**Background**
Small fabrication shops weld frames, brackets and seat parts in crowded cells. They need a floor-standing arc welding robot arm that reaches round clamps and works close beside other machines. We are a machine builder and expect to sell 500 a year at a middle price.

**Goals**
- Carry a 3 kg torch load whose centre lies up to 120 mm ahead of the tool face and 100 mm off its axis.
- Reach 1434 mm from the centre of the swivel to the centre of the wrist, over at least 300° round the foot.
- Hold the torch at a fixed place and angle while the elbow is moved out of a neighbour's way.
- Move the main joints at 200°/s or more, tilt the torch at 410°/s, and turn the tool face at 610°/s.
- Return to a taught point within ±0.1 mm.
- Weld with 1.2 mm wire at 350 A and 35% duty.
- Keep the torch cable from snagging on work and clamps.
- Let worn cables be changed without opening a gear case.

**Constraints**
- It bolts to a steel floor plate with four M16 threads on a 260 mm square. The foot and its fixed sockets fit within 500 x 350 mm.
- Total mass, with torch and wire feeder, is at most 180 kg.
- A separate cabinet supplies 200 V three-phase, with an average draw of 1.5 kW. All cables from it unplug at the robot.
- No joint may drop when power fails.
- It works indoors among spatter, dust and grinding grit, in halls that come near freezing in winter.
- The volume does not pay for steel moulds or press tools, and assembly is by hand in a small team.

**Design reasoning**

## What the load asks of each joint

The load's centre lies 170 + 120 = 290 mm from the wrist's bend axis and 100 mm to the side. That gives 3 × 9.81 × 0.307 = 9 N m. The wrist's own weight adds about 3 N m, so roll and bend need 12 N m. The tool face needs 3 × 9.81 × 0.1 = 2.9 N m.

For the stretched arm I budget 12, 20, 20, 10, 3 and 3 kg at 0.10, 0.40, 0.65, 0.95, 1.38 and 1.57 m from the shoulder. These are root, head, elbow with feeder, upper arm, wrist and load. The shoulder must hold about 400 N m. The twist and elbow joints each see about 100 N m at worst. These are estimates until the arm is weighed.

## Seven axes, and where the seventh goes

| Question | Chosen | Rejected, and why |
|---|---|---|
| Moving the elbow with the torch still | Twist joint in the lower arm, 222 mm above the shoulder | Six axes: a torch pose uses all six. Floor track: it outgrows the 500 mm patch |
| Torch cable | Through the upper arm and wrist | Outside: a loose loop beside the clamps |
| Swivel motor | Beside the axis, with a spur stage at 108 mm centres | On the axis: the cables would wind round the outside over 340° |
| Shoulder weight | Carried by the drive, 600 N m rated | A balancer: the 400 N m load does not need it |
| Wrist motors | Behind the fork, with belts | In the fork: they are 130 and 118 mm long, and the gap is 114 mm and carries the cable |

The links follow from the reach. The shoulder stands 150 mm forward, the lower arm is 614 mm, and the upper arm is 640 mm long with a 200 mm offset. Stretched, that is 150 + 614 + √(640² + 200²) = 1434 mm.

## Seven drives

| Axis | Motor | Ratio | Needs, N m | Rated / peak, N m | Motor rpm at full speed |
|---|---|---|---|---|---|
| A1 swivel | 850 W | 118.6 | acceleration only | 490 / 1225 | 4350 |
| A2 shoulder | 1200 W | 120 | 400 | 600 / 1500 | 4000 |
| A3 twist | 550 W | 124.3 | 100 | 165 / 490 | 4560 |
| A4 elbow | 550 W | 126 | 100 | 175 / 520 | 4620 |
| A5 roll | 400 W | 52 | 12 | 22 / 65 | 3550 |
| A6 bend | 150 W | 66.7 | 12 | 21 / 40 | 4560 |
| A7 flange | 100 W | 43.1 | 2.9 | 4.4 / 9 | 4380 |

A1 to A4 use bought cycloidal reducers, and A5 to A7 use strain wave units. On A1 to A6 the reducers' own main bearings carry the links; at A6 a ball bearing in the other cheek shares the load. The controller must limit acceleration to those bearings' moments.

The shoulder's tightest joint is its ten M10 screws on an 88 mm circle. At peak each carries 1500 / 0.044 / 10 = 3.4 kN. Tightened to 57 N m they clamp with about 28 kN, which holds 4.2 kN by friction at 0.15. A torque wrench's scatter of a fifth would use up that margin, so the tightening must be controlled more closely, or friction shims added.

## Play in the last gears

A7's mitre and spur gears come after its reducer, so their play would show at the wire. Disc springs push one mitre gear home with 125 N. The spur wheel is split, and a C-spring closes its halves on the pinion with about 3 N m, just above the load's 2.9 N m. A bent spring's tolerance can eat that margin, and acceleration asks for more, so a stronger spring has to be worked out before release.

## Pieces at 500 a year

| Pieces | Material | Process |
|---|---|---|
| Base | cast iron | sand cast, milled |
| Turret, lower arm root and head, elbow housing, upper arm, wrist body, side covers | aluminium A356 | sand cast, milled |
| Lids, sheet covers, plates, brackets, pulley rings | steel DC01 or S235 | laser-cut, two brackets bent |
| Spur wheels, pinions, lay shaft, scissor gear | 16MnCr5 | turned, hobbed, case-hardened, ground |
| Flange shaft | 42CrMo4 | turned, hobbed, hardened at the teeth, ground |
| Swivel, twist and wrist guard tubes, trunnion, bearing nut and retainer | C45 | turned, seal lands hardened and ground |
| Pulleys, wrist nose, elbow cap, lay sleeve, roll guard tube, torch ring | 6061-T6 | turned, pulley grooves milled |
| Tube bushes, loop tray, feeder insulator | acetal | turned or laser-cut |
| Torch flange and body | phenolic laminate | turned |
| Neck socket, tip holder; nozzle | brass; copper | turned |
| Stop pin; scissor spring | S355; spring steel | turned; bent from wire |
| Gaskets; battery board | NBR; FR4 | die-cut; etched and soldered |

Sand patterns suit the volume. They ask for 1.5° of draft and about 3 mm of stock on machined faces. No motor lifts the base, so it can be iron. Every other cast link is aluminium.

Motors, reducers, belts, bearings, mitre gears, seals, wire feeder, shock sensor and swan neck are bought.

## A way through for the cables

The servo harness and the welding lead rise through A1 in sleeves of about 20 and 15 mm, inside a 44 mm bush. A fixed tube keeps them off the fast reducer sleeve. Under the deck they lie in long loops that wind and unwind. Acetal shrinks in the cold, so the bushes at A1, A3 and A5 also snap into grooves.

The 16 mm torch cable passes A5's 40 mm bush beside the wrist harness, then the wrist's 21 mm bush. Its rear plug is 20 mm across, so the whole cable is drawn out through the tool face. A rotary union at the torch frees it from the turns of A5 and A7.

The effective welding current is 350 × √0.35 = 207 A, or 3 A/mm² in 70 mm² of copper.

## Crashes and power cuts

Every motor has a spring-applied brake. The shoulder's holds 12 × 120 = 1440 N m, against the 400 N m load. A1's stop is a soft steel pin that bends and is replaced. A2 has urethane buffers. The stop sleeves of A3 and A4 are also replaced after a crash at full speed.

## Building and opening it

The swivel reducer joins turret and base first. The twist drive is built into the lower arm, which then hangs on the shoulder. Wrist, upper arm and elbow form one bench-built group. The finished wrist harness goes in with the upper arm. The base's and arm's harnesses and the welding lead are threaded once the arm stands, and split clamps and fittings close round them. Each grease case has a plug on either side of its gears. Gauge marks at each joint set the encoder zeros.

## Verdicts

| Target | Verdict |
|---|---|
| 3 kg load | Met for holding, by rated torque on every axis; full acceleration to be tested |
| Reach 1434 mm | Met, 1434 mm |
| 300° round the foot | Met, 340° |
| Elbow moved with the torch still | Met: seven joints for six freedoms, within joint limits |
| 200 and 410°/s | Motor speeds allow 200 to 220 and 410°/s. Lifting the stretched arm at 200°/s takes 400 × 3.49 = 1.4 kW from a 1.2 kW motor for a moment, so that is to be tested. First the motor's short-time curve must show 400 / 120 = 3.3 N m, plus gear losses, at 4000 rpm; if not, A2 needs a larger motor |
| Tool face 610°/s | Met by motor speed. Bending also turns A7's gears, so at 410°/s of bend the 6000 rpm motor with pulleys of 30 and 25 teeth would leave only (1440 − 410) / 2 = 515°/s. A7's pulleys have 32 and 23 teeth, which leaves (1670 − 410) / 2 = 630°/s. At 610°/s the reducer's input then turns at 8150 rpm, and the reducer is bought for 8500 |
| ±0.1 mm | To be tested |
| 350 A at 35% | To be tested for heating |
| Cable kept from snagging | Missed. With the wrist bent down, the torch cable rises over the arm's side walls where they are lowest, and it lies open above and below in the fork. Removable guards must close the fork and raise those walls as far as the wrist's swing and the cable's bow allow, which has to be worked out. The separate welding lead and the arm's harness hang in loops beside the lower arm, and need sprung holders that draw them in |
| Cable change | Met, no gear case is opened; but A1's loops are reached from below, so for those the robot comes off the floor. It must be bolted to an open stand, and the stand to the floor, before anyone reaches under its 155 kg; a stretched arm would tip a loose one |
| Cabinet's cables unplug | Met: two multi-pin sockets, a welding socket and a gas coupling on the base |
| No steel moulds or press tools | Met: sand castings, turned pieces and laser-cut sheet; the gaskets take only cheap rule dies |
| Assembly by hand | To be tested for time on the first robots |
| Floor bolts and patch | Met, 260 mm square; 434 x 300 mm |
| 180 kg | Met by estimate, 155 kg; to be weighed |
| 200 V, 1.5 kW average | Voltage met; draw to be tested |
| No drop on power failure | Met by brake torque times ratio: A2 1440 N m against 400, A3 and A4 about 400 against 100, A5 68 and A6 33 against 12, A7 22 against 2.9; A1 lifts nothing |
| Spatter, dust and cold | Missed for dust, as the base's cable ways are open to grit; spatter and cold are to be tested |
| Middle price | Not costed; castings, reducers and servos must be quoted first |

These weak spots stay open:
- The torch cable bends to a radius of about 82 mm at the ends of A6's travel, where 120 mm is usual. It is a wearing part, as are the welding lead and the thick sleeves. Its maker must confirm a life at that radius, or A6's travel or the wrist's cable way must change.
- With A3 turned far, the arm can meet the turret or itself before A2 or A4 reaches its limit. The controller needs interference zones there.
- A5, A6 and A7 have no hard stops of their own. They need them, or safety-rated limits in the controller that halt them before a cable is overstrained.
## Grit in the base and other work before release

Grinding grit would fall into the base's cable room through the four drains in its deck, so each has a filter plug. The cable ways are open to the air. Brush seals in them must keep grit off the 200 V contacts, and how the bristles close round sleeves that twist through 340° has to be worked out. The dust test has to prove both plugs and seals.

The model that follows still lacks the brush seals, the fork's guards, the loops' holders and the stronger spring for A7's split wheel, and all four hold up its release. The stand, which the model also lacks, is a separate piece, due before the first robot's harnesses go in, since A1's loops are laid from below then too.

design.py (build123d, millimetres) builds the pieces and their assembly, and ends with product, the parts list, where each made piece names the folder of its shop programs. Part 1 of 6:

FILE: design.py
"""Seven-axis arc welding robot: 3 kg, 1434 mm reach, torch cable through the upper arm.

Each link is drawn in the reference pose (lower arm upright, upper arm and wrist level) about
its own joint: X forward, Y to the robot's left, Z up. The axes are A1 swivel, A2 shoulder,
A3 twist, A4 elbow, A5 roll, A6 bend and A7 flange.
"""

import math
from functools import cache
from typing import NamedTuple

from build123d import *


FRONT, LEFT, UP = Vector(1, 0, 0), Vector(0, 1, 0), Vector(0, 0, 1)
BACK, RIGHT, DOWN = -FRONT, -LEFT, -UP


# ------------------------------------------------------------------ kinds of feature and unit

class Bore(NamedTuple):
    """Coaxial steps (diameter, depth under the point[, lead-in[, its angle]]); a depth of 0 is a spot face, and a step with a lead-in is a fit."""
    out: Vector
    point: tuple
    steps: list
    lift: float = 6  # how far above the point the cut begins


class Pad(NamedTuple):
    """A milled face at a level along its axis, inside corners (u, v, radius)."""
    out: Vector
    level: float
    corners: list
    lift: float = 6


class Holes(NamedTuple):
    """Like holes: "clear", "tap" or "ream". sink is a counterbore (diameter, height) above the points."""
    out: Vector
    points: list
    kind: str
    d: float
    depth: float
    sink: tuple = None
    fine: float = None

    @property
    def pitch(self):
        return self.fine or PITCH[self.d]

    @property
    def core(self):
        """Diameter and depth of the tap drill."""
        return round(self.d - self.pitch + 0.01, 1), self.depth + 3 * self.pitch

    def seats(self, grip=0):
        """Where the screws' heads bear, over a piece that is grip thick."""
        return [facing(self.out, Vector(p) + self.out * grip).location for p in self.points]


class Reducer(NamedTuple):
    """A bought gear unit. Its hub's face is z = 0, and the case stands above it."""
    length: float
    case_d: float
    flange_d: float
    flange_z: tuple
    case_screw: int
    case_spots: list
    hub_d: float
    hub_screw: int
    hub_spots: list
    dowel_spot: tuple
    input_d: float
    bore: float
    ratio: float
    grease_spot: tuple = None  # the way through the carrier, by which old grease leaves


class Frame(NamedTuple):
    """A servo motor's frame size. The flange's face is z = 0, and the shaft points up."""
    side: float
    flange: float
    pilot_d: float
    pilot_h: float
    screw: int
    circle: float
    shaft_d: float
    shaft_l: float
    key: float
    end_screw: int
    brake_l: float
    encoder_l: float
    encoder_d: float
    socket_h: float

    @property
    def spots(self):
        return ring(self.circle, 4, 45)


class Belt(NamedTuple):
    """An HTD belt section, and the grooves of its pulleys."""
    pitch: float
    width: float
    back: float
    pitch_line: float
    groove_d: float
    groove_depth: float

    @property
    def toothed_z(self):
        return BELT_Z - (self.width + 1) / 2, BELT_Z + (self.width + 1) / 2

    def pulley_r(self, teeth):
        return round(teeth * self.pitch / (2 * math.pi) - self.pitch_line, 2)


def polar(r, angle):
    return r * math.cos(math.radians(angle)), r * math.sin(math.radians(angle))


def ring(d, count, first=0):
    return [polar(d / 2, first + 360 * k / count) for k in range(count)]


def oblong(u0, u1, v0, v1, r):
    return [(u0, v0, r), (u1, v0, r), (u1, v1, r), (u0, v1, r)]


def facing(out, point, across=None):
    return Plane(point, x_dir=across or (LEFT if abs(out.X) > 0.5 else FRONT), z_dir=out)


def on(plane, z, spots):
    return [plane.from_local_coords((u, v, z)) for u, v in spots]


# ------------------------------------------------------------------ sizes

# Links
SHOULDER_X, SHOULDER_Z = 150, 450
LOWER_ARM = 614
ROLL_Z = 200
UPPER_ARM = 640
FLANGE_X = 170

# Pose and limits in degrees from the reference pose; pitch axes count forward and down.
POSE = {"swivel": 36, "shoulder": -36, "twist": 3, "elbow": 10, "roll": 3, "bend": 86, "flange": 0}
LIMITS = {
    "swivel": (-170, 170),
    "shoulder": (-70, 148),
    "twist": (-90, 90),
    "elbow": (-110, 80),
    "roll": (-150, 150),
    "bend": (-90, 135),
    "flange": (-200, 200),
}

# Shop sizes
DRAFT = 1.5
STOCK = 3  # on cast faces that are machined
LEAD = 0.5  # lead-in of seats and spigots
EDGE_BREAK = 0.3  # the chamfer mill takes it off the rims of the castings' milled faces
SEAL_LEAD, RING_LEAD = (LEAD, 30), (1, 30)  # width and angle where a lip seal is pressed in, and where an O-ring that stands 0.5 proud enters
LIP_ANGLE = 25  # of the tapers that open a seal's lip
FIT = 0.08  # taken off a spigot
CLOSE_FIT, LARGEST_BORED = 0.03, 100  # taken off the ground pilots that set a pair of gears' centres, where their seats can be fine-bored
SEAT = 0.01  # taken off the bore that a bearing is pressed into
PLAY = 0.1  # between the running parts of a bought unit
THIN_PLATE, PLATE, THICK_PLATE = 0.91, 3.04, 4.76
GASKET, GASKET_GAP = 1, 0.8  # as cut, and as the screws squeeze it
CORD, CORD_GAP = 2, 1.5  # the large O-rings, likewise
PITCH = {3: 0.5, 4: 0.7, 5: 0.8, 6: 1, 8: 1.25, 10: 1.5, 12: 1.75, 16: 2}
CLEAR = {3: 3.4, 4: 4.5, 5: 5.5, 6: 6.6, 8: 9, 10: 11, 12: 13.5, 16: 18}
HEAD = {3: 5.5, 4: 7, 5: 8.5, 6: 10, 8: 13, 10: 16, 12: 18, 16: 24}
HEX_KEY = {3: 2.5, 4: 3, 5: 4, 6: 5, 8: 6, 10: 8, 12: 10, 16: 14}
DOWEL_D, DOWEL_L = 6, 14
DOWEL_SLOT = (7, DOWEL_D + 0.04)  # in the carriers, along the radius: the pilot centres a unit, and the dowel only clocks it
PLUG_D, PLUG_PITCH, PLUG_L = 10, 1, 8  # DIN 906 grease plugs
HARD_WASHERS = {8: (8.4, 15, 1.6), 10: (10.5, 18, 1.6)}  # ISO 7092, under the reducers' screws where they bear on aluminium
WASHER_T = HARD_WASHERS[10][2]

SWIVEL_UNIT = Reducer(68, 184, 222, (24, 44), 10, ring(206, 8, 37.5), 160, 12, ring(124, 8, 22.5), (62, 0), 77, 57, 32.54, (0, 62))
SHOULDER_UNIT = Reducer(70, 158, 183, (24, 48), 8, ring(170, 16, 11.25), 134, 10, ring(88, 10, 0), polar(57, 18), 40, 0, 120)
TWIST_UNIT = Reducer(57, 150, 181, (20, 38), 6, ring(166, 12, 10), 128, 10,
                     [polar(48, a + b) for a in (0, 180) for b in (-32, 0, 32)], (0, -48), 61, 43, 36.57, (0, 48))
ELBOW_UNIT = Reducer(57, 113, 133, (20, 38), 5, ring(123, 12, 15), 94, 10, ring(64, 6, 0), polar(36, 30), 30, 0, 126)
ROLL_UNIT = Reducer(63, 118, 142, (48, 60), 5, ring(132, 12, 15), 110, 5, ring(100, 12, 15), (50, 0), 70, 54, 30)
BEND_UNIT = Reducer(40, 63, 79, (32, 40), 4, ring(71, 6, 30), 52, 5, ring(27, 6, 0), None, 8, 0, 50)
FLANGE_UNIT = Reducer(37, 40, 70, (13, 17), 4, ring(61, 4, 45), 30, 0, [], None, 8, 0, 30)

# Servo frames; lengths of the stators between flange and brake
LARGE = Frame(130, 12, 110, 6, 8, 145, 22, 45, 6, 6, 26, 36, 92, 16)
MEDIUM = Frame(80, 8, 70, 3, 6, 90, 14, 35, 5, 5, 34, 30, 72, 12)
COMPACT = Frame(60, 8, 50, 3, 5, 70, 14, 30, 5, 5, 34, 26, 54, 12)
SMALL = Frame(40, 6, 30, 2.5, 4, 46, 8, 25, 0, 0, 30, 22, 38, 7)
STATOR_L = {850: 72, 1200: 88, 550: 80, 400: 66, 150: 72, 100: 60}
SHAFT_FLAT = 3.5  # from the axis of the 8 mm shafts

# Lip seals and ball bearings: bore, outside, width
SEALS = {"swivel tube": (55, 68, 8), "swivel pinion": (55, 68, 8), "shoulder": (40, 55, 8), "twist tube": (40, 52, 7),
         "twist pinion": (40, 52, 7), "elbow": (30, 45, 7), "flange": (60, 72, 7), "wrist tube": (26, 42, 7)}
FAST_SEALS = ("swivel pinion", "shoulder", "twist pinion", "elbow")  # they run at the motors' speed, and are of FKM
BEARINGS = {6800: (10, 19, 5), 6808: (40, 52, 7), 7810: (50, 65, 7)}
TUBE_FLANGE = {"Swivel": 70, "Twist": 54, "Roll": 80}  # of the guard tubes
# Split cable entries: width, length, flange and height. The hole under them passes an angled M23 plug.
ENTRY, ENTRY_HOLE, ENTRY_SPOTS = (46, 70, 4, 16), 40, [(0, -29), (0, 29)]

# Base. The floor face takes four M16 bolts on a 260 square.
FOOT, FOOT_H, ANCHOR_SQUARE = 300, 20, 260
DRUM_R, DRUM_H, DRUM_WALL = 148, 169, 7
DECK_Z = (114, 128)
BOX_X, BOX_HALF, BOX_H = -250, 100, 128  # connector box
# A1's stop is a soft steel pin that is meant to bend, and is renewed after a crash. It yields at 600 N m, or 23 kN at the dog's knee,
# so the stretched arm's 400 J at full speed bend it by 38 degrees. The dog then bears 110 MPa, and its lug 100.
SWIVEL_STOP_R = 166
STOP_PIN_D, STOP_FOOT, STOP_COLLAR = 20, (22, 30), (26, 3)  # diameters and lengths
DOG_X, DOG_Z, DOG_KNEE_Z, DOG_HALF, DOG_LUG_HALF, DOG_RELIEF = (152, 188), (147, 174), 157, 13, 30, 40
DOG_SLOPE = 30  # the dog's lug leans back, so that the lower arm clears it while A2's front buffer gives
BUFFER_D, BUFFER_H, REAR_BUFFER_Z = 36, 34, 381  # A2's two urethane buffers, and the seat of the rear one
STOP_SCREW, STOP_D, STOP_L, STOP_THREAD = 12, 28, 24, 29  # the urethane stop sleeves of A3 and A4
# A4's dogs: side, reach and underside. The front one stops the fold before the upper arm, at any roll, meets the lower arm's head
ELBOW_DOGS, ELBOW_DOG_Y, ELBOW_DOG_H = [(FRONT, 102, -3), (BACK, 95, 49)], (-64, -36), 27
BLOCK, BLOCK_SPOTS = (60, 16, 38), [(-23.5, 0), (23.5, 0)]  # the two-screw cable clamps on both sides of A1
TRUNK_BORE, LEAD_BORE = (-9, 20), (11.5, 15)  # their bores for the sleeves of harness and welding lead: place and diameter
TRAY_D, TRAY_Z = 276, (5, 10)

# Turret
TURRET_R, TURRET_RIM_Z, GEAR_DOME_R, GEAR_DOME_Z = 150, 204, 104, 232
UPRIGHT_Y = (-41, 33)
CABLE_BOX_X, CABLE_BOX_Y, CABLE_BOX_Z = (-114, 84), (-170, 30), (198, 302)
SHOULDER_R, SHOULDER_SEAM_Y = 99, -44
GEAR_MODULE = 1.5
SWIVEL_TEETH, SWIVEL_MOTOR_ANGLE = (31, 113), 105

# Lower arm
TWIST_R, TWIST_SEAM_Z, TWIST_DOME_Z = 97, 222, 303
HOOD_Y, HOOD_FLOOR_Y = -178, -120
TWIST_TEETH, TWIST_MOTOR_ANGLE = (20, 68), 115
ELBOW_R, ELBOW_SEAM_Y, ELBOW_CAP_Y = 74, -70, -124
SEAM = 2  # gap between two links

# Sections of the lower arm: z, outer y, its half width and radius, inner y, its half width and radius
ROOT_ROWS = [(16, -106, 66, 10, -49, 92, 8), (42, -146, 61, 10, -49, 86, 8), (68, -181, 61, 10, -49, 80, 8),
             (112, -181, 61, 10, -49, 75, 8), (160, -181, 61, 10, -49, 75, 8), (196, -160, 61, 16, -49, 79, 8), (225, -108, 56, 28, -49, 80, 8)]
HEAD_ROWS = [(226, -166, 46, 22, -10, 86, 20), (233, -182, 60, 30, 0, 91, 20), (255, -192, 68, 34, 10, 94, 22),
             (290, -193, 68, 34, 14, 88, 26), (320, -192, 67, 32, -6, 78, 24), (350, -188, 64, 30, -38, 71, 20),
             (390, -177, 60, 26, -73, 64, 16), (435, -162, 55, 22, -97, 57, 13), (480, -148, 52, 20, -101, 53, 12),
             (540, -133, 53, 18, -92, 54, 11), (606, -120, 56, 16, -84, 57, 10)]
HEAD_WALL = 8
HEAD_TAPER_Z, HEAD_TAPER = 390, 0.05  # from here the wall thickens toward the solid neck that feeds it

# Elbow housing: its outline (y, z, radius) seen along the roll axis
ELBOW_OUTLINE = [(-67, 10, 13), (-13, 10, 13), (-13, 46, 6), (154, 46, 18), (158, 108, 10), (198, 120, 22), (198, 194, 22),
                 (112, 206, 30), (72, 284, 40), (-138, 282, 26), (-144, 132, 18), (-67, 132, 6)]
ELBOW_X = (-2, 70)
ROLL_R, ROLL_SEAM_X = 92, 128
ROLL_MOTOR = polar(108.6, 160)  # y, z from the roll axis, for a belt of 425

# Upper arm: circles (x, z, radius) that its side outline is wrapped round; negative radii are hollow
ARM_OUTLINE = [(213, -64, 30), (340, 512, 600), (UPPER_ARM, 0, 50), (625, -100, 150), (340, 408, -400), (218, -20, 35)]
FORK_HALF, WEB_Y, RIM_Y, CROTCH_X = 57, 64, 76, 372
COVER_Y = {1: 92, -1: 107}  # left and right; the right cover holds the length of A7's reducer
MOTOR_SEAT_Y = {side: side * (y - 32) for side, y in COVER_Y.items()}
BEND_MOTOR, FLANGE_MOTOR = (246, -56), (330, -48)  # x, z
MOTOR_PLATE_SPOTS = [(u, v) for u in (-33, 33) for v in (-14, 14)]
MOTOR_WINDOW = [(-28, 24, 22, 5), (-50, -20, 7.5, 4)]  # from, to, half height and corner: for a motor, and for its plugs
COVER_SCREW_PLACES = 11

# Toothed belts, HTD 3M and 5M; teeth of the motor's and the driven pulley
WRIST_BELT, ROLL_BELT = Belt(3, 6, 1.2, 0.38, 1.9, 1.25), Belt(5, 9, 1.7, 0.57, 3.2, 2.15)
ROLL_TEETH, BEND_TEETH, FLANGE_TEETH = (30, 52), (30, 40), (32, 23)  # A7's keep the tool face at full speed while A6 bends
BELT_Z = 22  # the belt's middle, from the motor's face

# Wrist
CHEEK_R, CHEEK_Y, WRIST_R, WRIST_FACE_X, NOSE_R = 42, 55, 55, 145, 62
MITRE_MODULE, MITRE_TEETH, MITRE_FACE, MITRE_BACK, MITRE_PIN = 1.25, 20, 5, 20, 17
SPUR_MODULE, SPUR_TEETH, SPUR_X, SPUR_W = 1, (23, 46), 110, 10
LAY_Y = -SPUR_MODULE * sum(SPUR_TEETH) / 2
SLEEVE_D, SLEEVE_X, SLEEVE_GROOVE_X, SLEEVE_GROOVE_R = 29, (MITRE_BACK + 8, 100), 62, 13.5
CABLE_WALL_X, CABLE_WAY, WRIST_TUBE_SEAT = 86, 23, 30  # the torch cable runs on through the gear case in a tube

# Where the units sit, each in the link that is named
SWIVEL_AT = facing(UP, (0, 0, DECK_Z[1]))  # base and turret
SHOULDER_AT = facing(RIGHT, (0, -30, 0))  # root
SHOULDER_ON_TURRET = facing(RIGHT, (SHOULDER_X, SHOULDER_AT.origin.Y, SHOULDER_Z))
TWIST_AT = facing(UP, (0, 0, 214))  # root and head
ELBOW_AT = facing(LEFT, (0, -108, 0))  # elbow
ELBOW_ON_HEAD = facing(LEFT, (0, ELBOW_AT.origin.Y, LOWER_ARM))
ROLL_AT = facing(FRONT, (ELBOW_X[1], 0, 0))  # upper arm
ROLL_ON_ELBOW = facing(FRONT, (ELBOW_X[1], 0, ROLL_Z))
BEND_AT = facing(LEFT, (0, WEB_Y - BEND_UNIT.flange_z[0], 0))  # wrist
BEND_ON_ARM = facing(LEFT, (UPPER_ARM, BEND_AT.origin.Y, 0))
FLANGE_UNIT_AT = facing(RIGHT, (UPPER_ARM, -CHEEK_Y, 0))  # upper arm
# A motor's sockets look along its plane's x.
SWIVEL_MOTOR_AT = facing(DOWN, (*polar(GEAR_MODULE * sum(SWIVEL_TEETH) / 2, SWIVEL_MOTOR_ANGLE), 252), BACK)
SHOULDER_MOTOR_AT = facing(RIGHT, (SHOULDER_X, 36, SHOULDER_Z), BACK)
TWIST_MOTOR_AT = facing(DOWN, (*polar(GEAR_MODULE * sum(TWIST_TEETH) / 2, TWIST_MOTOR_ANGLE), 317), RIGHT)
ELBOW_MOTOR_AT = facing(RIGHT, (0, -10, 0), DOWN)
ROLL_MOTOR_AT = facing(FRONT, (ELBOW_X[0] - THICK_PLATE, ROLL_MOTOR[0], ROLL_Z + ROLL_MOTOR[1]), UP)
BEND_MOTOR_AT = facing(LEFT, (BEND_MOTOR[0], MOTOR_SEAT_Y[1], BEND_MOTOR[1]), BACK)
FLANGE_MOTOR_AT = facing(RIGHT, (FLANGE_MOTOR[0], MOTOR_SEAT_Y[-1], FLANGE_MOTOR[1]), BACK)


# ------------------------------------------------------------------ sketches and features

def rounded(corners, plane=Plane.XY):
    """A polygon of corners (u, v[, radius]); a negative radius is a chamfer."""
    points, edges, ends = [Vector(c[0], c[1]) for c in corners], [], []
    for k, corner in enumerate(corners):
        here, r = points[k], corner[2] if len(corner) > 2 else 0
        a, b = (points[k - 1] - here).normalized(), (points[(k + 1) % len(points)] - here).normalized()
        half = math.radians(a.get_angle(b)) / 2
        back = r / math.tan(half) if r > 0 else -r
        ends.append((here + a * back, here + b * back))
        if r < 0:
            edges.append(Edge.make_line(*ends[k]))
        elif r:
            middle = here + (a + b).normalized() * (r / math.sin(half) - r)
            edges.append(Edge.make_three_point_arc(ends[k][0], middle, ends[k][1]))
        edges.append(k)
    edges = [Edge.make_line(ends[e][1], ends[(e + 1) % len(ends)][0]) if isinstance(e, int) else e for e in edges]
    face = Face(Wire(edges))
    return plane * (face if face.normal_at().Z > 0 else -face)


def wrapped(circles, inset=0, plane=Plane.XY):
    """The outline of a band laid anticlockwise round circles (u, v, radius)."""
    circles = [(Vector(u, v), r - inset) for u, v, r in circles]
    normals = []
    for (a, ra), (b, rb) in zip(circles, circles[1:] + circles[:1]):
        normals.append(math.degrees(math.atan2((b - a).Y, (b - a).X) - math.acos((ra - rb) / (b - a).length)))
    edges = []
    for k, (centre, r) in enumerate(circles):
        turn = (normals[k] - normals[k - 1]) % 360 - 360 * (r < 0)
        arc = [centre + Vector(polar(r, normals[k - 1] + turn * f)) for f in (0, 0.5, 1)]
        beyond, rb = circles[(k + 1) % len(circles)]
        edges += [Edge.make_three_point_arc(*arc), Edge.make_line(arc[2], beyond + Vector(polar(rb, normals[k])))]
    return plane * Face(Wire(edges))


def level(out, at):
    """The plane square to an axis, with the other two axes in the order x, y, z."""
    return Plane.YZ.offset(at) if out.X else Plane.XZ.offset(-at) if out.Y else Plane.XY.offset(at)


def turned(profile, plane=Plane.XY, mode=Mode.ADD):
    """Revolves corners (radius, z[, fillet]) about the plane's z."""
    half = Plane(plane.origin, x_dir=plane.x_dir, z_dir=-plane.y_dir)
    return revolve(rounded(profile, half), Axis(plane.origin, plane.z_dir), mode=mode)


def drafted(sketch, way, ahead, behind=0, edges=(0, 0)):
    """A pattern's block: the sketch is its parting, and it tapers both ways to ends with rounded edges."""
    with BuildPart() as block:
        for direction, height, edge in ((way, ahead, edges[0]), (-way, behind, edges[1]))[:2 if behind else 1]:
            with BuildPart() as half:
                extrude(sketch, height, dir=direction)
                sides = half.faces().filter_by(lambda f: abs(f.normal_at().dot(direction)) < 0.5)
                draft(sides, Plane(sketch.center(), z_dir=direction), DRAFT)
                if edge:
                    fillet(half.faces().sort_by(Axis((0, 0, 0), direction))[-1].edges(), edge)
    return block.part


def ridged(solid, pull, *ridges):
    """Trims the ends that stand square to the parting, so that they fall away from it. ridges: (way out, level along that axis)."""
    fall = 200 * math.tan(math.radians(DRAFT))
    with BuildPart() as trimmed:
        add(solid)
        for out, at in ridges:
            roof = [(0, 0), (200, -fall), (200, 80), (-200, 80), (-200, -fall)]
            extrude(rounded(roof, Plane(level(out, at).origin, pull, pull.cross(out))), 720, both=True, mode=Mode.SUBTRACT)
    return trimmed.part


def eased(rows, count):
    """Rows at even steps along curves that pass through the given ones without overshoot."""
    steps = [math.hypot(b[0] - a[0], b[1] - a[1]) for a, b in zip(rows, rows[1:])]
    rates = [[(v - u) / h for u, v in zip(a, b)] for a, b, h in zip(rows, rows[1:], steps)]
    slopes = [rates[0], *([2 * p * q / (p + q) if p * q > 0 else 0 for p, q in zip(a, b)] for a, b in zip(rates, rates[1:])), rates[-1]]
    for i in range(count):
        s, k = i * sum(steps) / (count - 1), 0
        while k < len(steps) - 1 and s > steps[k]:
            s, k = s - steps[k], k + 1
        t, h = s / steps[k], steps[k]
        yield [(1 + 2 * t) * (1 - t) ** 2 * a + t * (1 - t) ** 2 * h * p + t * t * (3 - 2 * t) * b + t * t * (t - 1) * h * q
               for a, b, p, q in zip(rows[k], rows[k + 1], slopes[k], slopes[k + 1])]


def limb_section(row, wall=0, outer_draft=DRAFT):
    """One section of the lower arm; its sides fall away from the parting at x = 0."""
    z, y0, w0, r0, y1, w1, r1 = row
    y0, y1, w0, w1, r0, r1 = y0 + wall, y1 - 1.4 * wall, w0 - wall, w1 - wall, r0 - wall, r1 - wall
    front = [(w0, y0 + w0 * math.tan(math.radians(outer_draft)), r0), (w1, y1 - w1 * math.tan(math.radians(DRAFT)), r1)]
    return rounded([(0, y0), *front, (0, y1), *((-x, y, r) for x, y, r in front[::-1])], Plane.XY.offset(z))


def blend(part, solid, radius):
    """Adds a solid to a casting, with a fillet where they meet."""
    add(solid)
    fillet(part.edges(Select.NEW), radius)


def lead_length(width, angle=45):
    return round(width / math.tan(math.radians(angle)), 2)


def lip_taper(d, end, way=1):
    """The two corners (radius, z) of the taper by which a land enters its seal, after DIN 3760; way is the side that the end looks to."""
    drop = 2 if d > 40 else 1.6 if d > 30 else 1.2
    return [(d / 2, end - way * lead_length(drop, LIP_ANGLE)), (d / 2 - drop, end)][::way]


def ring_groove(r, z):
    """The corners of a spigot's groove for one of the large O-rings."""
    return [(r, z - 0.7 * CORD), (r - CORD_GAP, z - 0.7 * CORD), (r - CORD_GAP, z + 0.7 * CORD), (r, z + 0.7 * CORD)]


def cutter(cut):
    """The half section (radius, z) of what a Bore or one of Holes takes away."""
    if isinstance(cut, Bore):
        profile, top = [(0, cut.lift)], cut.lift
        for d, depth, *lead in cut.steps:
            profile += [(d / 2 + lead[0], top), (d / 2, top - lead_length(*lead))] if any(lead) else [(d / 2, top)]
            profile.append((d / 2, top := -depth))
        return profile + [(0, top)]
    profile = [(0, cut.sink[1]), (cut.sink[0] / 2, cut.sink[1]), (cut.sink[0] / 2, 0)] if cut.sink else [(0, 0)]
    profile += [(cut.d / 2, 0), (cut.d / 2, -cut.depth)]
    d, depth = {"tap": lambda: cut.core, "ream": lambda: (cut.d - 0.2, cut.depth + 0.5), "clear": lambda: (cut.d, cut.depth)}[cut.kind]()
    if cut.kind != "clear":
        profile += [(d / 2, -cut.depth), (d / 2, -depth)]
    return profile + [(0, -depth - 0.3 * d)]


def machine(*cuts):
    """Cuts pads and bores, and then all holes, into the part that is being built."""
    drills = []
    for cut in cuts:
        if isinstance(cut, Pad):
            extrude(rounded(cut.corners, level(cut.out, cut.level)), cut.lift, dir=cut.out, mode=Mode.SUBTRACT)
        elif isinstance(cut, Bore):
            turned(cutter(cut), facing(cut.out, cut.point), Mode.SUBTRACT)
        else:
            drill = turned(cutter(cut), mode=Mode.PRIVATE)
            drills += [seat * drill for seat in cut.seats()]
    add(drills, mode=Mode.SUBTRACT)


def motor_threads(plane, frame, depth):
    return Holes(-plane.z_dir, on(plane, 0, frame.spots), "tap", frame.screw, depth)


def case_threads(plane, unit, depth):
    return Holes(-plane.z_dir, on(plane, unit.flange_z[1], unit.case_spots), "tap", unit.case_screw, depth)


def hub_holes(plane, unit, grip, sink=None):
    return Holes(-plane.z_dir, on(plane, -grip, unit.hub_spots), "clear", CLEAR[unit.hub_screw], grip + 1, sink)


def dowel_hole(plane, unit):
    return Holes(plane.z_dir, on(plane, 0, [unit.dowel_spot]), "ream", DOWEL_D, DOWEL_L / 2)


def grease_port(out, point, length):
    """A plug's spot-faced thread, and the drilling that leads on from it."""
    return Holes(out, [point], "tap", PLUG_D, PLUG_L + 2, (16, 14), PLUG_PITCH), Holes(out, [point], "clear", 6.6, length)


def zero_mark(out, point):
    """Each joint has one on either side. They line up in the reference pose, where a two-pin gauge goes in and the encoder is zeroed.."""
    return Holes(out, [point], "ream", 4, 4)


def grease_way(plane, unit):
    return Holes(plane.z_dir, on(plane, 0, [unit.grease_spot]), "clear", 6.6, 7)


# ------------------------------------------------------------------ base

ANCHORS = Holes(UP, [(x * ANCHOR_SQUARE / 2, y * ANCHOR_SQUARE / 2, FOOT_H - 1.5) for x in (-1, 1) for y in (-1, 1)],
                "clear", CLEAR[16], FOOT_H, (32, 8))
ANCHOR_L, ANCHOR_WASHER = 50, (17, 30, 3)
ANCHOR_DEPTH = ANCHOR_L - ANCHOR_WASHER[2] - ANCHORS.points[0][2]  # 1.8 diameters of thread in the site's steel floor plate
SWIVEL_HUB_HOLES = hub_holes(SWIVEL_AT, SWIVEL_UNIT, DECK_Z[1] - DECK_Z[0])
PANEL_THREADS = Holes(BACK, [(BOX_X, y, z) for y in (-86, 25, 86) for z in (13, 113)], "tap", 5, 10)
HATCH = oblong(-246, -186, -92, 92, 8)
HATCH_THREADS = Holes(UP, [(x, y, BOX_H) for x in (-234, -198) for y in (-84, 84)], "tap", 4, 9)
SWIVEL_STOP = Holes(UP, [(-SWIVEL_STOP_R, 0, BOX_H)], "ream", STOP_FOOT[0], STOP_FOOT[1] + 3)  # through, so that a bent pin can be pushed out
POST_X = (-95, -79)  # hangs from the deck; its clamp and earth screw are reached through the connector opening
BASE_BLOCK_AT = facing(BACK, (POST_X[0], 0, 50), DOWN)
BASE_BLOCK_THREADS = Holes(BACK, on(BASE_BLOCK_AT, 0, BLOCK_SPOTS), "tap", 6, 18)
BASE_EARTH = Holes(BACK, [(POST_X[0] + 1.5, 0, 89)], "tap", 5, 9, (16, 4))
TRAY_THREADS = Holes(DOWN, on(Plane.XY, TRAY_Z[1], [polar(133, a) for a in (-128, -45, 45, 128)]), "tap", 4, 12)
SWIVEL_DRAIN_AT = (0, 146, sum(DECK_Z) / 2)  # under the reducer, so that new grease has to pass through it
BASE_PORT = Holes(LEFT, [SWIVEL_DRAIN_AT], "tap", PLUG_D, PLUG_L + 2, fine=PLUG_PITCH), Holes(LEFT, [SWIVEL_DRAIN_AT], "clear", 7.5, 85)
BASE_DRAINS = Holes(UP, on(Plane.XY, DECK_Z[1], ring(238, 4, 45)), "clear", CLEAR[6], 14)  # also the fixture's holes
BASE_CUTS = {
    "floor face": Pad(DOWN, 0, oblong(-275, 170, -170, 170, 20)),
    "tray seat": Bore(DOWN, (0, 0, 0), [(TRAY_D + 2, TRAY_Z[1])], 1),
    "deck underside": Bore(DOWN, (0, 0, DECK_Z[0]), [(150, 0)]),
    "carrier screws": SWIVEL_HUB_HOLES,
    "floor dowels": Holes(DOWN, [(135, y, 0) for y in (-98, 98)], "ream", 12, 12),
    "tray threads": TRAY_THREADS,
    "drum rim": Bore(UP, (0, 0, DRUM_H), [(310, 0)]),
    "carrier seat": Bore(UP, (0, 0, DECK_Z[1] + 3), [(190, 0), (SWIVEL_UNIT.hub_d, 3, LEAD), (TUBE_FLANGE["Swivel"], 6 + CORD_GAP, LEAD), (60, 21)]),
    "hatch face": Pad(UP, BOX_H, oblong(-270, -149, -115, 115, 10)),
    "zero notch": Pad(UP, DRUM_H - 11, oblong(120, 170, -10, 10, 9.6), 12),  # takes the key of A1's gauge, whose pin passes the turret's dog
    "anchor holes": ANCHORS,
    "carrier dowel": dowel_hole(SWIVEL_AT, SWIVEL_UNIT),
    "grease way": grease_way(SWIVEL_AT, SWIVEL_UNIT),
    "hatch threads": HATCH_THREADS,
    "stop pin hole": SWIVEL_STOP,
    "panel face": Pad(BACK, BOX_X, oblong(-120, 120, -20, 150, 10)),
    "panel threads": PANEL_THREADS,
    "clamp threads": BASE_BLOCK_THREADS,
    "earth thread": BASE_EARTH,
}


@cache
def base_outside():
    floor, top = Plane.XY.offset(-STOCK), DRUM_H + STOCK
    with BuildPart() as base:
        turned([(0, -STOCK), (DRUM_R, -STOCK), (DRUM_R - 3.5, top), (0, top)])
        add(drafted(rounded(oblong(BOX_X - 5, -60, -BOX_HALF, BOX_HALF, 8), floor), UP, BOX_H + STOCK + 2, edges=(4, 0)))
        fillet(base.edges(Select.NEW).filter_by(lambda e: e.center().Z > 0), 3)
        add(drafted(rounded(oblong(-FOOT / 2, FOOT / 2, -FOOT / 2, FOOT / 2, 12), floor), UP, FOOT_H + STOCK, edges=(2, 0)))
    return base.part


@cache
def base_rooms():
    """The reducer's well, and the cable room under the deck with its tunnel to the panel."""
    r = DRUM_R - DRUM_WALL
    with BuildPart() as well:
        turned([(0, 133), (98, 133), (104, 127), (r - 4.5, 127, 6), (r - 3, 180), (0, 180)])
        add(drafted(rounded(oblong(-11, 11, 90, 150, 4), Plane.XY.offset(120)), UP, 12, edges=(3, 0)), mode=Mode.SUBTRACT)  # rib round the drain
    with BuildPart() as room:
        ledge = [(r, TRAY_Z[1] - STOCK), (126, TRAY_Z[1] - STOCK), (126, 14, 6), (r - 1, 46, 30)]  # sloped, so that the loop can't lodge on it
        turned([(0, -10), (r, -10), *ledge, (r - 3, 117, 8), (116, 117), (110, DECK_Z[0] - 2), (0, DECK_Z[0] - 2)])
        tunnel = [(-238, 7, 5), (-80, 7, 5), (-80, 98, 5), (-184, 98, 5), (-188, 116, 4), (-238, 116, 5)]
        extrude(rounded(tunnel, Plane.XZ), BOX_HALF - 10, both=True)
        extrude(rounded(oblong(-78, 78, 19, 107, 8), Plane.YZ.offset(-230)), -35)
        extrude(rounded(oblong(-236, -194, -76, 76, 8), Plane.XY.offset(110)), 30)
        extrude(rounded(oblong(-192, -170, -22, 22, 6), Plane.XY.offset(BOX_H - STOP_FOOT[1])), 24, mode=Mode.SUBTRACT)  # boss round the stop pin
        extrude(rounded(oblong(*POST_X, -13, 13, 3), Plane.XY.offset(19)), 100, mode=Mode.SUBTRACT)
        extrude(rounded(oblong(-11, 11, 110, 125, 4), level(LEFT, 80)), 70, dir=LEFT, mode=Mode.SUBTRACT)
    return well.part, room.part


def make_base():
    with BuildPart() as base:
        add(base_outside())
        add(base_rooms(), mode=Mode.SUBTRACT)
        machine(*BASE_CUTS.values(), BASE_DRAINS, *BASE_PORT)
    return base.part


# ------------------------------------------------------------------ turret

TURRET_Z = DECK_Z[1] + SWIVEL_UNIT.flange_z[1]
# Circles (x, z, radius) of the upright's goose neck, which lets the lower arm swing down in front
UPRIGHT_OUTLINE = [(-10, 212, 16), (114, 212, 16), (176, 246, -46), (178, 358, 52), (SHOULDER_X, SHOULDER_Z, SHOULDER_R + 2),
                   (-70, 420, -110), (-6, 284, 16)]
SWIVEL_CASE_THREADS = case_threads(SWIVEL_AT, SWIVEL_UNIT, 18)
SWIVEL_MOTOR_THREADS = motor_threads(SWIVEL_MOTOR_AT, LARGE, 16)
SHOULDER_MOTOR_THREADS = motor_threads(SHOULDER_MOTOR_AT, LARGE, 16)
SHOULDER_HUB_HOLES = hub_holes(SHOULDER_ON_TURRET, SHOULDER_UNIT, 18)
TURRET_LID = [(-106, -166, 22), (79, -166, 22), (79, -52, 6), (-106, -52, 6)]
TURRET_LID_THREADS = Holes(UP, [(x, y, CABLE_BOX_Z[1]) for x in (-88, -14, 62) for y in (-158, -59)], "tap", 5, 12)
TURRET_BLOCK_AT = facing(UP, (-42, -76, 250), BACK)
TURRET_BLOCK_THREADS = Holes(UP, on(TURRET_BLOCK_AT, 0, BLOCK_SPOTS), "tap", 6, 14)
TURRET_ENTRY_AT = facing(BACK, (CABLE_BOX_X[0] + 5.5, -118, 262))
TURRET_ENTRY_THREADS = Holes(BACK, on(TURRET_ENTRY_AT, 0, ENTRY_SPOTS), "tap", 5, 12)
TURRET_ENTRY_FACE = oblong(-146, -90, 222, 320, 10)
UPRIGHT_RECESS = [(96, 258, 6), (112, 258, 6), (130, 300, 30), (178, 320, 10), (178, 342, 10), (96, 350, 12)]
REAR_CLIP = Holes(BACK, [(CABLE_BOX_X[0] + 2, -24, 254)], "tap", 5, 12)
LEAD_GLAND = Holes(RIGHT, [(-50, CABLE_BOX_Y[0] + 2, 272)], "tap", 25, 12, (35, 6), 1.5)
SHOULDER_STOPS = [Holes(FRONT, [(130, 14, 234)], "tap", 8, 14, (38, 14)), Holes(UP, [(-55, 4, REAR_BUFFER_Z)], "tap", 8, 14, (38, 6))]
TURRET_PORTS = [grease_port(LEFT, (-28, 172, 216), 44), grease_port(UP, (SHOULDER_X, -24, SHOULDER_Z + SHOULDER_R - 2), 78)]
TURRET_MARKS = [Holes(FRONT, [(DOG_X[1], 0, DRUM_H - 5)], "ream", 6, DOG_X[1] - DOG_X[0] + 2),
                zero_mark(FRONT, (SHOULDER_X + SHOULDER_R + 2, -26, SHOULDER_Z))]
TURRET_DRAINS = Holes(DOWN, on(Plane.XY, TURRET_Z, [polar(135, a) for a in (55, 180, 195, 255, 285, 325)]),
                      "clear", CLEAR[6], 38)  # also the fixture's holes
TURRET_CUTS = {
    "case seat": Bore(DOWN, (0, 0, TURRET_Z), [(304, 0), (SWIVEL_UNIT.case_d, 25, *RING_LEAD), (178, 46), (68, 54, *SEAL_LEAD), (58, 64)]),
    "case threads": SWIVEL_CASE_THREADS,
    "drains": TURRET_DRAINS,
    "swivel motor face": Pad(UP, SWIVEL_MOTOR_AT.origin.Z, oblong(-125, 41, 35.5, 200, 20), 8),
    "swivel motor seat": Bore(UP, SWIVEL_MOTOR_AT.origin, [(114, 0), (LARGE.pilot_d, 9, LEAD), (68, 19, *SEAL_LEAD), (58, 25), (54, 58)]),
    "swivel motor threads": SWIVEL_MOTOR_THREADS,
    "lid face": Pad(UP, CABLE_BOX_Z[1], oblong(-140, 112, -195, -49, 20), 8),
    "lid threads": TURRET_LID_THREADS,
    "clamp threads": TURRET_BLOCK_THREADS,
    "rear buffer thread": SHOULDER_STOPS[1],
    "shoulder fill plug": TURRET_PORTS[1][0],
    "shoulder fill way": TURRET_PORTS[1][1],
    "carrier seat": Bore(RIGHT, (SHOULDER_X, SHOULDER_SEAM_Y, SHOULDER_Z), [(204, 0), (162, 11), (SHOULDER_UNIT.hub_d, 14, LEAD)]),
    "carrier dowel": dowel_hole(SHOULDER_ON_TURRET, SHOULDER_UNIT),
    "lead gland": LEAD_GLAND,
    "shoulder motor seat": Bore(LEFT, SHOULDER_MOTOR_AT.origin, [(186, 0), (LARGE.pilot_d, 8, LEAD), (108, 48), (55, 56, *SEAL_LEAD), (46, 70)]),
    "shoulder motor threads": SHOULDER_MOTOR_THREADS,
    "carrier screws": SHOULDER_HUB_HOLES,
    "swivel fill plug": TURRET_PORTS[0][0],
    "swivel fill way": TURRET_PORTS[0][1],
    "shipping thread": Holes(LEFT, [(116, 164, 280)], "tap", 12, 24, (22, 6)),
    "front buffer thread": SHOULDER_STOPS[0],
    "gate face": Pad(BACK, 3 - TURRET_R, oblong(-45, 45, 155, 220, 10)),
    "rear clip face": Pad(BACK, REAR_CLIP.points[0][0], oblong(-36, -12, 244, 280, 10)),
    "cable entry face": Pad(BACK, TURRET_ENTRY_AT.origin.X, TURRET_ENTRY_FACE),
    "cable entry": Bore(BACK, TURRET_ENTRY_AT.origin, [(ENTRY_HOLE, 12)], 1),
    "cable entry threads": TURRET_ENTRY_THREADS,
    "rear clip thread": REAR_CLIP,
}


def turret_block(x0, x1, y0, y1, z0, z1, r):
    """A block with round corners whose walls, top and bottom fall away from the parting at y = 0."""
    return ridged(drafted(rounded(oblong(x0, x1, z0, z1 + 2 * r, r + 6), Plane.XZ), LEFT, y1, -y0, (r, r)), LEFT, (UP, z1))


@cache
def turret_outside():
    shoulder = facing(LEFT, (SHOULDER_X, 0, SHOULDER_Z))
    (x0, x1), (y0, y1), (z0, z1) = CABLE_BOX_X, CABLE_BOX_Y, CABLE_BOX_Z
    with BuildPart() as upright:
        add(drafted(wrapped(UPRIGHT_OUTLINE, plane=Plane.XZ), LEFT, 100, -UPRIGHT_Y[0], (0, 8)))
        flare = [(UPRIGHT_Y[1], 600), (UPRIGHT_Y[1], 358, 30), (88, 296, 60), (66, 180), (150, 180), (150, 600)]
        extrude(rounded(flare, Plane.YZ), 300, both=True, mode=Mode.SUBTRACT)
        fillet(upright.edges(Select.NEW), 8)
        extrude(rounded(oblong(-60, 42, 35, 150, 5), Plane.XY.offset(220)), 200, mode=Mode.SUBTRACT)  # room for the swivel motor
        add(drafted(rounded(UPRIGHT_RECESS, level(LEFT, UPRIGHT_Y[0] - 1)), LEFT, 4, edges=(2.5, 0)), mode=Mode.SUBTRACT)
    with BuildPart() as dog:  # relieved under its knee, so that it bears there however far the stop pin leans
        lean = math.tan(math.radians(DOG_SLOPE))
        finger = [(DOG_X[0], DOG_Z[0], 3), (DOG_X[1], DOG_Z[0], 3), (DOG_X[1], DOG_Z[1] - 2, 6), (DOG_X[1] - 12 * lean, DOG_Z[1] + 10, 3),
                  (DOG_X[0], DOG_Z[1] + 10, 3)]
        add(drafted(rounded(finger, Plane.XZ), LEFT, DOG_HALF, DOG_HALF, (2, 2)))
        for side in (1, -1):
            reach = DOG_HALF / math.tan(math.radians(DOG_RELIEF))
            relief = [(0, DOG_KNEE_Z - reach), (2 * side * DOG_HALF, DOG_KNEE_Z + reach), (2 * side * DOG_HALF, DOG_KNEE_Z - reach)]
            extrude(rounded(relief, Plane.YZ), SWIVEL_STOP_R + STOP_COLLAR[0] / 2 + 1, mode=Mode.SUBTRACT)
        lug = [(126, DOG_Z[1], 5), (DOG_X[1], DOG_Z[1], 5), (DOG_X[1] - 25 * lean, DOG_Z[1] + 25, 10), (150, TURRET_RIM_Z - 1, 6), (126, TURRET_RIM_Z - 1, 5)]
        add(drafted(rounded(lug, Plane.XZ), LEFT, DOG_LUG_HALF, DOG_LUG_HALF, (3, 3)))
    with BuildPart() as turret:
        disc = turned([(0, 160), (TURRET_R, 160), (TURRET_R, TURRET_RIM_Z, 8), (GEAR_DOME_R + 2, 210, 8), (GEAR_DOME_R, GEAR_DOME_Z, 8),
                       (0, GEAR_DOME_Z + 3)], mode=Mode.PRIVATE)
        add(ridged(disc, LEFT, (DOWN, TURRET_Z - 5.5)))
        add(upright.part)
        turned([(0, -46.5), (92, -46.5), (96, -34), (0, -34)], shoulder)
        blend(turret, drafted(rounded(oblong(82, 218, 382, 518, 22), Plane.XZ), LEFT, 38.5), 2)  # shoulder motor pad
        add(turret_block(x0, x1 + 3, y0, y1, z0 - 16, z1 + 6, 24))  # cable box
        add(turret_block(-102, 47, -26, 174, 176, 258, 20))  # swivel motor pad
        turned([(0, 40), (21, 40), (17, 166, 5), (0, 166)], facing(LEFT, (116, 0, 280)))  # post for the shipping bracket
        fillet(turret.edges(Select.NEW), 8)
        add(dog.part)
        post = oblong(-74, -36, 296, REAR_BUFFER_Z + STOCK, 3)  # for the shoulder's rear buffer
        blend(turret, drafted(rounded(post, Plane.XZ), LEFT, 22, 14, (2, 2)), 4)
    return turret.part


@cache
def turret_room():
    """The cable box, its mouth, and the hollow of the upright, whose rear wall keeps its thickness up to the hub that feeds it."""
    (x0, x1), (y0, y1) = CABLE_BOX_X, CABLE_BOX_Y
    with BuildPart() as room:
        extrude(rounded(oblong(x0 + 11, x1 - 8, y0 + 8, y1 - 8, 20), Plane.XY.offset(199)), 93)
        fillet(room.faces().sort_by(Axis.Z)[0].edges(), 16)
        fillet(room.faces().sort_by(Axis.Z)[-1].edges(), 5)
        hollow = [(20, 230, 6), (108, 230, 8), (118, 282, 20), (196, 322, 12), (200, 356, 8), (120, 358, 40), (76, 386, 6), (42, 330, 30), (20, 300, 6)]
        extrude(rounded(hollow, level(LEFT, UPRIGHT_Y[0] + 9)), 56, dir=LEFT)
        extrude(rounded(oblong(-91, 64, -150, -66, 10), Plane.XY.offset(280)), 40)
        turned([(0, 190), (GEAR_DOME_R + 14, 190), (GEAR_DOME_R - 2, GEAR_DOME_Z, 6), (0, GEAR_DOME_Z)], mode=Mode.SUBTRACT)
        extrude(rounded(oblong(-32, 32, -9, 9, 6), TURRET_BLOCK_AT), -55, mode=Mode.SUBTRACT)
        extrude(rounded(oblong(-24, 24, -38, 38, 8), TURRET_ENTRY_AT), -10, mode=Mode.SUBTRACT)
    return room.part


def make_turret():
    with BuildPart() as turret:
        add(turret_outside())
        add(turret_room(), mode=Mode.SUBTRACT)
        machine(*TURRET_CUTS.values(), *TURRET_MARKS)
    return turret.part


# ------------------------------------------------------------------ lower arm root

SHOULDER_CASE_HOLES = Holes(RIGHT, on(SHOULDER_AT, 75, SHOULDER_UNIT.case_spots), "clear", CLEAR[8], 28, (15.5, 79))
TWIST_HUB_HOLES = hub_holes(TWIST_AT, TWIST_UNIT, 13, (22, 56))
HOOD_THREADS = Holes(RIGHT, [(52, HOOD_Y, z) for z in (92, 154)] + [(-52, HOOD_Y, z) for z in (120, 154)], "tap", 4, 9)
HOOD_CLIP = Holes(RIGHT, [(28, HOOD_FLOOR_Y, 137)], "tap", 5, 10)
ROOT_EARTH = Holes(RIGHT, [(35, HOOD_FLOOR_Y, 98)], "tap", 5, 9)
ROOT_PORT = grease_port(RIGHT, (0, -114, -40), 12)
TWIST_DRAIN = grease_port(LEFT, (0, TWIST_R - 1, TWIST_AT.origin.Z - 7), 49)  # under the reducer
MARK_PAD_X = SHOULDER_R + 3
ROOT_MARKS = [zero_mark(FRONT, (MARK_PAD_X, -88, 0)), zero_mark(FRONT, (TWIST_R, 0, 210))]
TWIST_STOP_R, TWIST_DOG_X = 113, 111.5
ROOT_CUTS = {
    "case seat": Bore(LEFT, (0, SHOULDER_SEAM_Y - SEAM, 0), [(204, 0), (185, 32), (SHOULDER_UNIT.case_d, 55, *RING_LEAD), (120, 58)]),
    "twist drain plug": TWIST_DRAIN[0],
    "twist drain way": TWIST_DRAIN[1],
    "hood face": Pad(RIGHT, HOOD_Y, oblong(-80, 80, 40, 240, 10), 8),
    "clip face": Pad(RIGHT, HOOD_FLOOR_Y, oblong(-26, 44, 88, 154, 10)),
    "case screws": SHOULDER_CASE_HOLES,
    "hood threads": HOOD_THREADS,
    "clip thread": HOOD_CLIP,
    "earth thread": ROOT_EARTH,
    "drain plug": ROOT_PORT[0]._replace(depth=13),
    "twist face": Pad(UP, TWIST_SEAM_Z, oblong(-135, 135, -200, 115, 10)),
    "carrier seat": Bore(UP, (0, 0, TWIST_SEAM_Z), [(154, 5), (TWIST_UNIT.hub_d, 8, LEAD), (TUBE_FLANGE["Twist"], 11 + CORD_GAP, LEAD), (46, 26)]),
    "carrier dowel": dowel_hole(TWIST_AT, TWIST_UNIT),
    "grease way": grease_way(TWIST_AT, TWIST_UNIT),
    "carrier screws": TWIST_HUB_HOLES,
}

@cache
def root_outside():
    top = TWIST_SEAM_Z + STOCK
    with BuildPart() as root:
        hood = loft([limb_section(row, 0, DRAFT + max(row[0] - 165, 0) / 25) for row in eased(ROOT_ROWS, 24)], mode=Mode.PRIVATE)  # more draft on its roof
        add(ridged(hood, FRONT, (UP, top - 0.2)))
        cup = turned([(0, 145), (70, 153, 10), (TWIST_R, 184, 10), (TWIST_R, 230), (0, 230)], facing(UP, (0, 0, 0), RIGHT), Mode.PRIVATE)
        add(ridged(cup, FRONT, (UP, top + 1.5)))
        drum = turned([(0, 38), (SHOULDER_R, 38), (SHOULDER_R, 108, 4), (76, 110, 2), (66, 122), (0, 122)], facing(RIGHT, (0, 0, 0), UP), Mode.PRIVATE)
        add(ridged(drum, FRONT, (LEFT, SHOULDER_SEAM_Y + 2.5), (RIGHT, -118.5)))
        fillet(root.edges(Select.NEW), 3)
        blend(root, drafted(rounded(oblong(-44, -17, 196, 220, 6), Plane.YZ), FRONT, TWIST_DOG_X, TWIST_DOG_X, (2, 2)), 3)  # twist stop dogs
        add(drafted(rounded(oblong(-104, -72, -13, 13, 7), Plane.YZ), FRONT, MARK_PAD_X, edges=(1.5, 0)))  # pad for the shoulder's zero mark
    return root.part


@cache
def root_room():
    """The hood over the conduit's end, and the way from it to the twist axis."""
    with BuildPart() as room:
        hood = [(46, 0), (46, 158, 8), (-46, 158, 8), (-46, 110, 4), (-110, 100), (-110, 0)]
        extrude(rounded(hood, level(RIGHT, HOOD_FLOOR_Y - 2)), 70, dir=RIGHT)
        passage = [(-60, 146), (-60, 199), (-138, 199, 30), (-171, 164, 10), (-171, 146)]
        extrude(rounded(passage, Plane.YZ), 42, both=True)
        extrude(rounded(oblong(-56, 56, 108, 197, 10), level(RIGHT, -59)), 42, dir=RIGHT)
        turned([(0, 159), (66, 160, 8), (86, 186, 6), (86, 200, 5), (0, 200)])
    return room.part


def make_root():
    with BuildPart() as root:
        add(root_outside())
        add(root_room(), mode=Mode.SUBTRACT)
        machine(*ROOT_CUTS.values(), *ROOT_MARKS)
    return root.part


# ------------------------------------------------------------------ lower arm head

TWIST_CASE_THREADS = case_threads(TWIST_AT, TWIST_UNIT, 14)
TWIST_MOTOR_THREADS = motor_threads(TWIST_MOTOR_AT, MEDIUM, 14)
ELBOW_HUB_HOLES = hub_holes(ELBOW_ON_HEAD, ELBOW_UNIT, ELBOW_AT.origin.Y - ELBOW_CAP_Y)
CAP_SPOTS = ring(102, 4, 45)
CAP_THREADS = Holes(RIGHT, [(u, ELBOW_CAP_Y, LOWER_ARM + v) for u, v in CAP_SPOTS], "tap", 4, 9)
HEAD_FLOOR_Z = TWIST_DOME_Z + 0.5
HEAD_BRACKET_THREADS = Holes(UP, [(0, y, HEAD_FLOOR_Z) for y in (-54, -36)], "tap", 5, 8.5)
HEAD_COVER, HEAD_COVER_AT = oblong(-35, 35, -68, 68, 28), facing(RIGHT.rotate(Axis.X, -14), (-11, -181, 386))
HEAD_COVER_SPOTS = [(u, v) for u in (-30, 30) for v in (-36, 36)]
HEAD_COVER_THREADS = Holes(HEAD_COVER_AT.z_dir, on(HEAD_COVER_AT, 0, HEAD_COVER_SPOTS), "tap", 4, 9)
HEAD_SLING_THREAD = Holes(FRONT, [(54, -118, 513)], "tap", 8, 16)  # for a lifting eye
SIDE_CLIP = Holes(RIGHT, [(14, -164, 474)], "tap", 5, 10)
TWIST_STOP = Holes(DOWN, [(0, TWIST_STOP_R, TWIST_SEAM_Z + SEAM)], "tap", STOP_SCREW, STOP_THREAD)
ELBOW_STOP_R = 96
ELBOW_STOP = Holes(LEFT, [(0, ELBOW_SEAM_Y - SEAM, LOWER_ARM - ELBOW_STOP_R)], "tap", STOP_SCREW, STOP_THREAD)
HEAD_PORTS = [grease_port(LEFT, (-28, 102, 286), 27), grease_port(RIGHT, (0, ELBOW_CAP_Y, LOWER_ARM), 17)]
HEAD_MARKS = [zero_mark(FRONT, (TWIST_R, 0, 260)), zero_mark(FRONT, (ELBOW_R, -99, LOWER_ARM))]
HEAD_JIG_HOLES = [*HEAD_MARKS, HEAD_BRACKET_THREADS, HEAD_COVER_THREADS, HEAD_SLING_THREAD]
HEAD_CUTS = {
    "case seat": Bore(DOWN, (0, 0, TWIST_SEAM_Z + SEAM), [(268, 0), (184, 28), (TWIST_UNIT.case_d, 48, *RING_LEAD), (110, 66), (52, 73, *SEAL_LEAD), (43, 82)]),
    "case threads": TWIST_CASE_THREADS,
    "twist stop thread": TWIST_STOP,
    "motor face": Pad(UP, TWIST_MOTOR_AT.origin.Z, oblong(-86, 30, 6, 118, 10)),
    "motor seat": Bore(UP, TWIST_MOTOR_AT.origin, [(74, 0), (MEDIUM.pilot_d, 6, LEAD), (52, 15, *SEAL_LEAD), (42, 21), (37, 47)]),
    "motor threads": TWIST_MOTOR_THREADS,
    "twist fill plug": HEAD_PORTS[0][0],
    "twist fill way": HEAD_PORTS[0][1],
    "carrier seat": Bore(LEFT, (0, ELBOW_SEAM_Y - SEAM, LOWER_ARM), [(232, 0), (136, 23), (116, 33), (ELBOW_UNIT.hub_d, 36, LEAD)]),
    "carrier dowel": dowel_hole(ELBOW_ON_HEAD, ELBOW_UNIT),
    "elbow stop thread": ELBOW_STOP,
    "cap face": Bore(RIGHT, (0, ELBOW_CAP_Y, LOWER_ARM), [(120, 0)], 10),
    "clip face": Pad(RIGHT, -164, oblong(-45, 45, 450, 498, 10)),
    "carrier screws": ELBOW_HUB_HOLES,
    "cap threads": CAP_THREADS,
    "side clip thread": SIDE_CLIP,
    "elbow drain plug": HEAD_PORTS[1][0],
    "elbow drain way": HEAD_PORTS[1][1],
}
TWIST_DOME = [(0, 216), (TWIST_R, 216), (TWIST_R, 276, 14), (72, TWIST_DOME_Z, 12), (0, TWIST_DOME_Z + 2)]


@cache
def head_outside():
    with BuildPart() as head:
        add(ridged(loft([limb_section(row) for row in eased(HEAD_ROWS, 32)], mode=Mode.PRIVATE), FRONT, (DOWN, HEAD_ROWS[0][0] + 0.2)))
        add(ridged(turned(TWIST_DOME, facing(UP, (0, 0, 0), RIGHT), Mode.PRIVATE), FRONT, (DOWN, TWIST_SEAM_Z - 2.5)))
        drum = turned([(0, 64), (ELBOW_R, 64), (ELBOW_R, 104, 12), (60, 132), (0, 132)], facing(RIGHT, (0, 0, LOWER_ARM), DOWN), Mode.PRIVATE)
        add(ridged(drum, FRONT, (LEFT, ELBOW_SEAM_Y + 2), (RIGHT, ELBOW_CAP_Y - 3.5)))
        blend(head, drafted(rounded(oblong(15, 105, 262, 321, 8), Plane.YZ), FRONT, 16, 72, (4, 4)), 4)  # motor boss
        add(drafted(rounded(oblong(84, 130, 221.5, 266, 6), Plane.YZ), FRONT, 17, 17, (4, 4)))  # twist stop lug
        add(drafted(rounded(oblong(-166.5, -135, 460, 488, 4), Plane.YZ), FRONT, 25, 25, (3, 3)))  # clip boss
        add(drafted(rounded(oblong(-110, -69.5, 502, 550, 4), Plane.YZ), FRONT, 17, 17, (3, 3)))  # elbow stop boss
        add(drafted(rounded(oblong(-120, -78, 544, 559, 6), Plane.YZ), FRONT, 62, edges=(2, 0)))  # rib under the elbow's ring
        extrude(rounded(HEAD_COVER, HEAD_COVER_AT), -16)  # seat of the side cover
    return head.part


@cache
def head_room():
    """The hollow of the head, with the harness's windows over the twist axis and in the side."""
    with BuildPart() as room:
        loft([limb_section(row, HEAD_WALL + max(row[0] - HEAD_TAPER_Z, 0) * HEAD_TAPER) for row in eased(HEAD_ROWS, 32) if 236 < row[0] < 456])
        turned([(0, 200), (TWIST_R + 4, 200), (TWIST_R + 4, 280, 14), (74, TWIST_DOME_Z + 1, 12), (0, TWIST_DOME_Z + 1)],
               facing(UP, (0, 0, 0), LEFT), Mode.SUBTRACT)
        extrude(rounded([(-42, -64, 12), (30, -64, 12), (30, 19, 18), (-22, 19, 10), (-42, -8, 12)], Plane.XY.offset(HEAD_FLOOR_Z)), 100)
        extrude(rounded(oblong(-36, 14, 330, 440, 22), level(RIGHT, -140)), 65, dir=RIGHT)
    return room.part


def make_head():
    with BuildPart() as head:
        add(head_outside())
        add(head_room(), mode=Mode.SUBTRACT)
        machine(*HEAD_CUTS.values(), *HEAD_JIG_HOLES)
    return head.part


# ------------------------------------------------------------------ elbow housing

ELBOW_CASE_THREADS = case_threads(ELBOW_AT, ELBOW_UNIT, 14)
ELBOW_MOTOR_THREADS = motor_threads(ELBOW_MOTOR_AT, MEDIUM, 14)
ROLL_HUB_HOLES = hub_holes(ROLL_ON_ELBOW, ROLL_UNIT, 8, (10, 8))
BACK_THREADS = Holes(BACK, [(ELBOW_X[0], y, z) for y, z in ((-44, 92), (50, 92), (144, 92), (189, 156), (112, 196), (50, 274), (-44, 274))], "tap", 5, 10)
ROLL_PLATE_THREADS = Holes(BACK, [(ELBOW_X[0], y, z) for y in (-119, -84) for z in (141, 273)], "tap", 5, 10)
CONDUIT_GLAND = Holes(RIGHT, [(28, -64, 104)], "tap", 32, 12, (50, 8), 1.5)
ELBOW_GLAND = Holes(LEFT, [(34, 153, 81)], "tap", 32, 12, (42, 8), 1.5)
ELBOW_CLIP = Holes(BACK, [(52, 24, 108)], "tap", 5, 10)
ELBOW_PORT = grease_port(BACK, (-ELBOW_R, -38, 0), 36)
ELBOW_MARKS = [zero_mark(FRONT, (ELBOW_R + 3, -24, 0)), zero_mark(UP, (100, 0, ROLL_Z + ROLL_R + 1))]
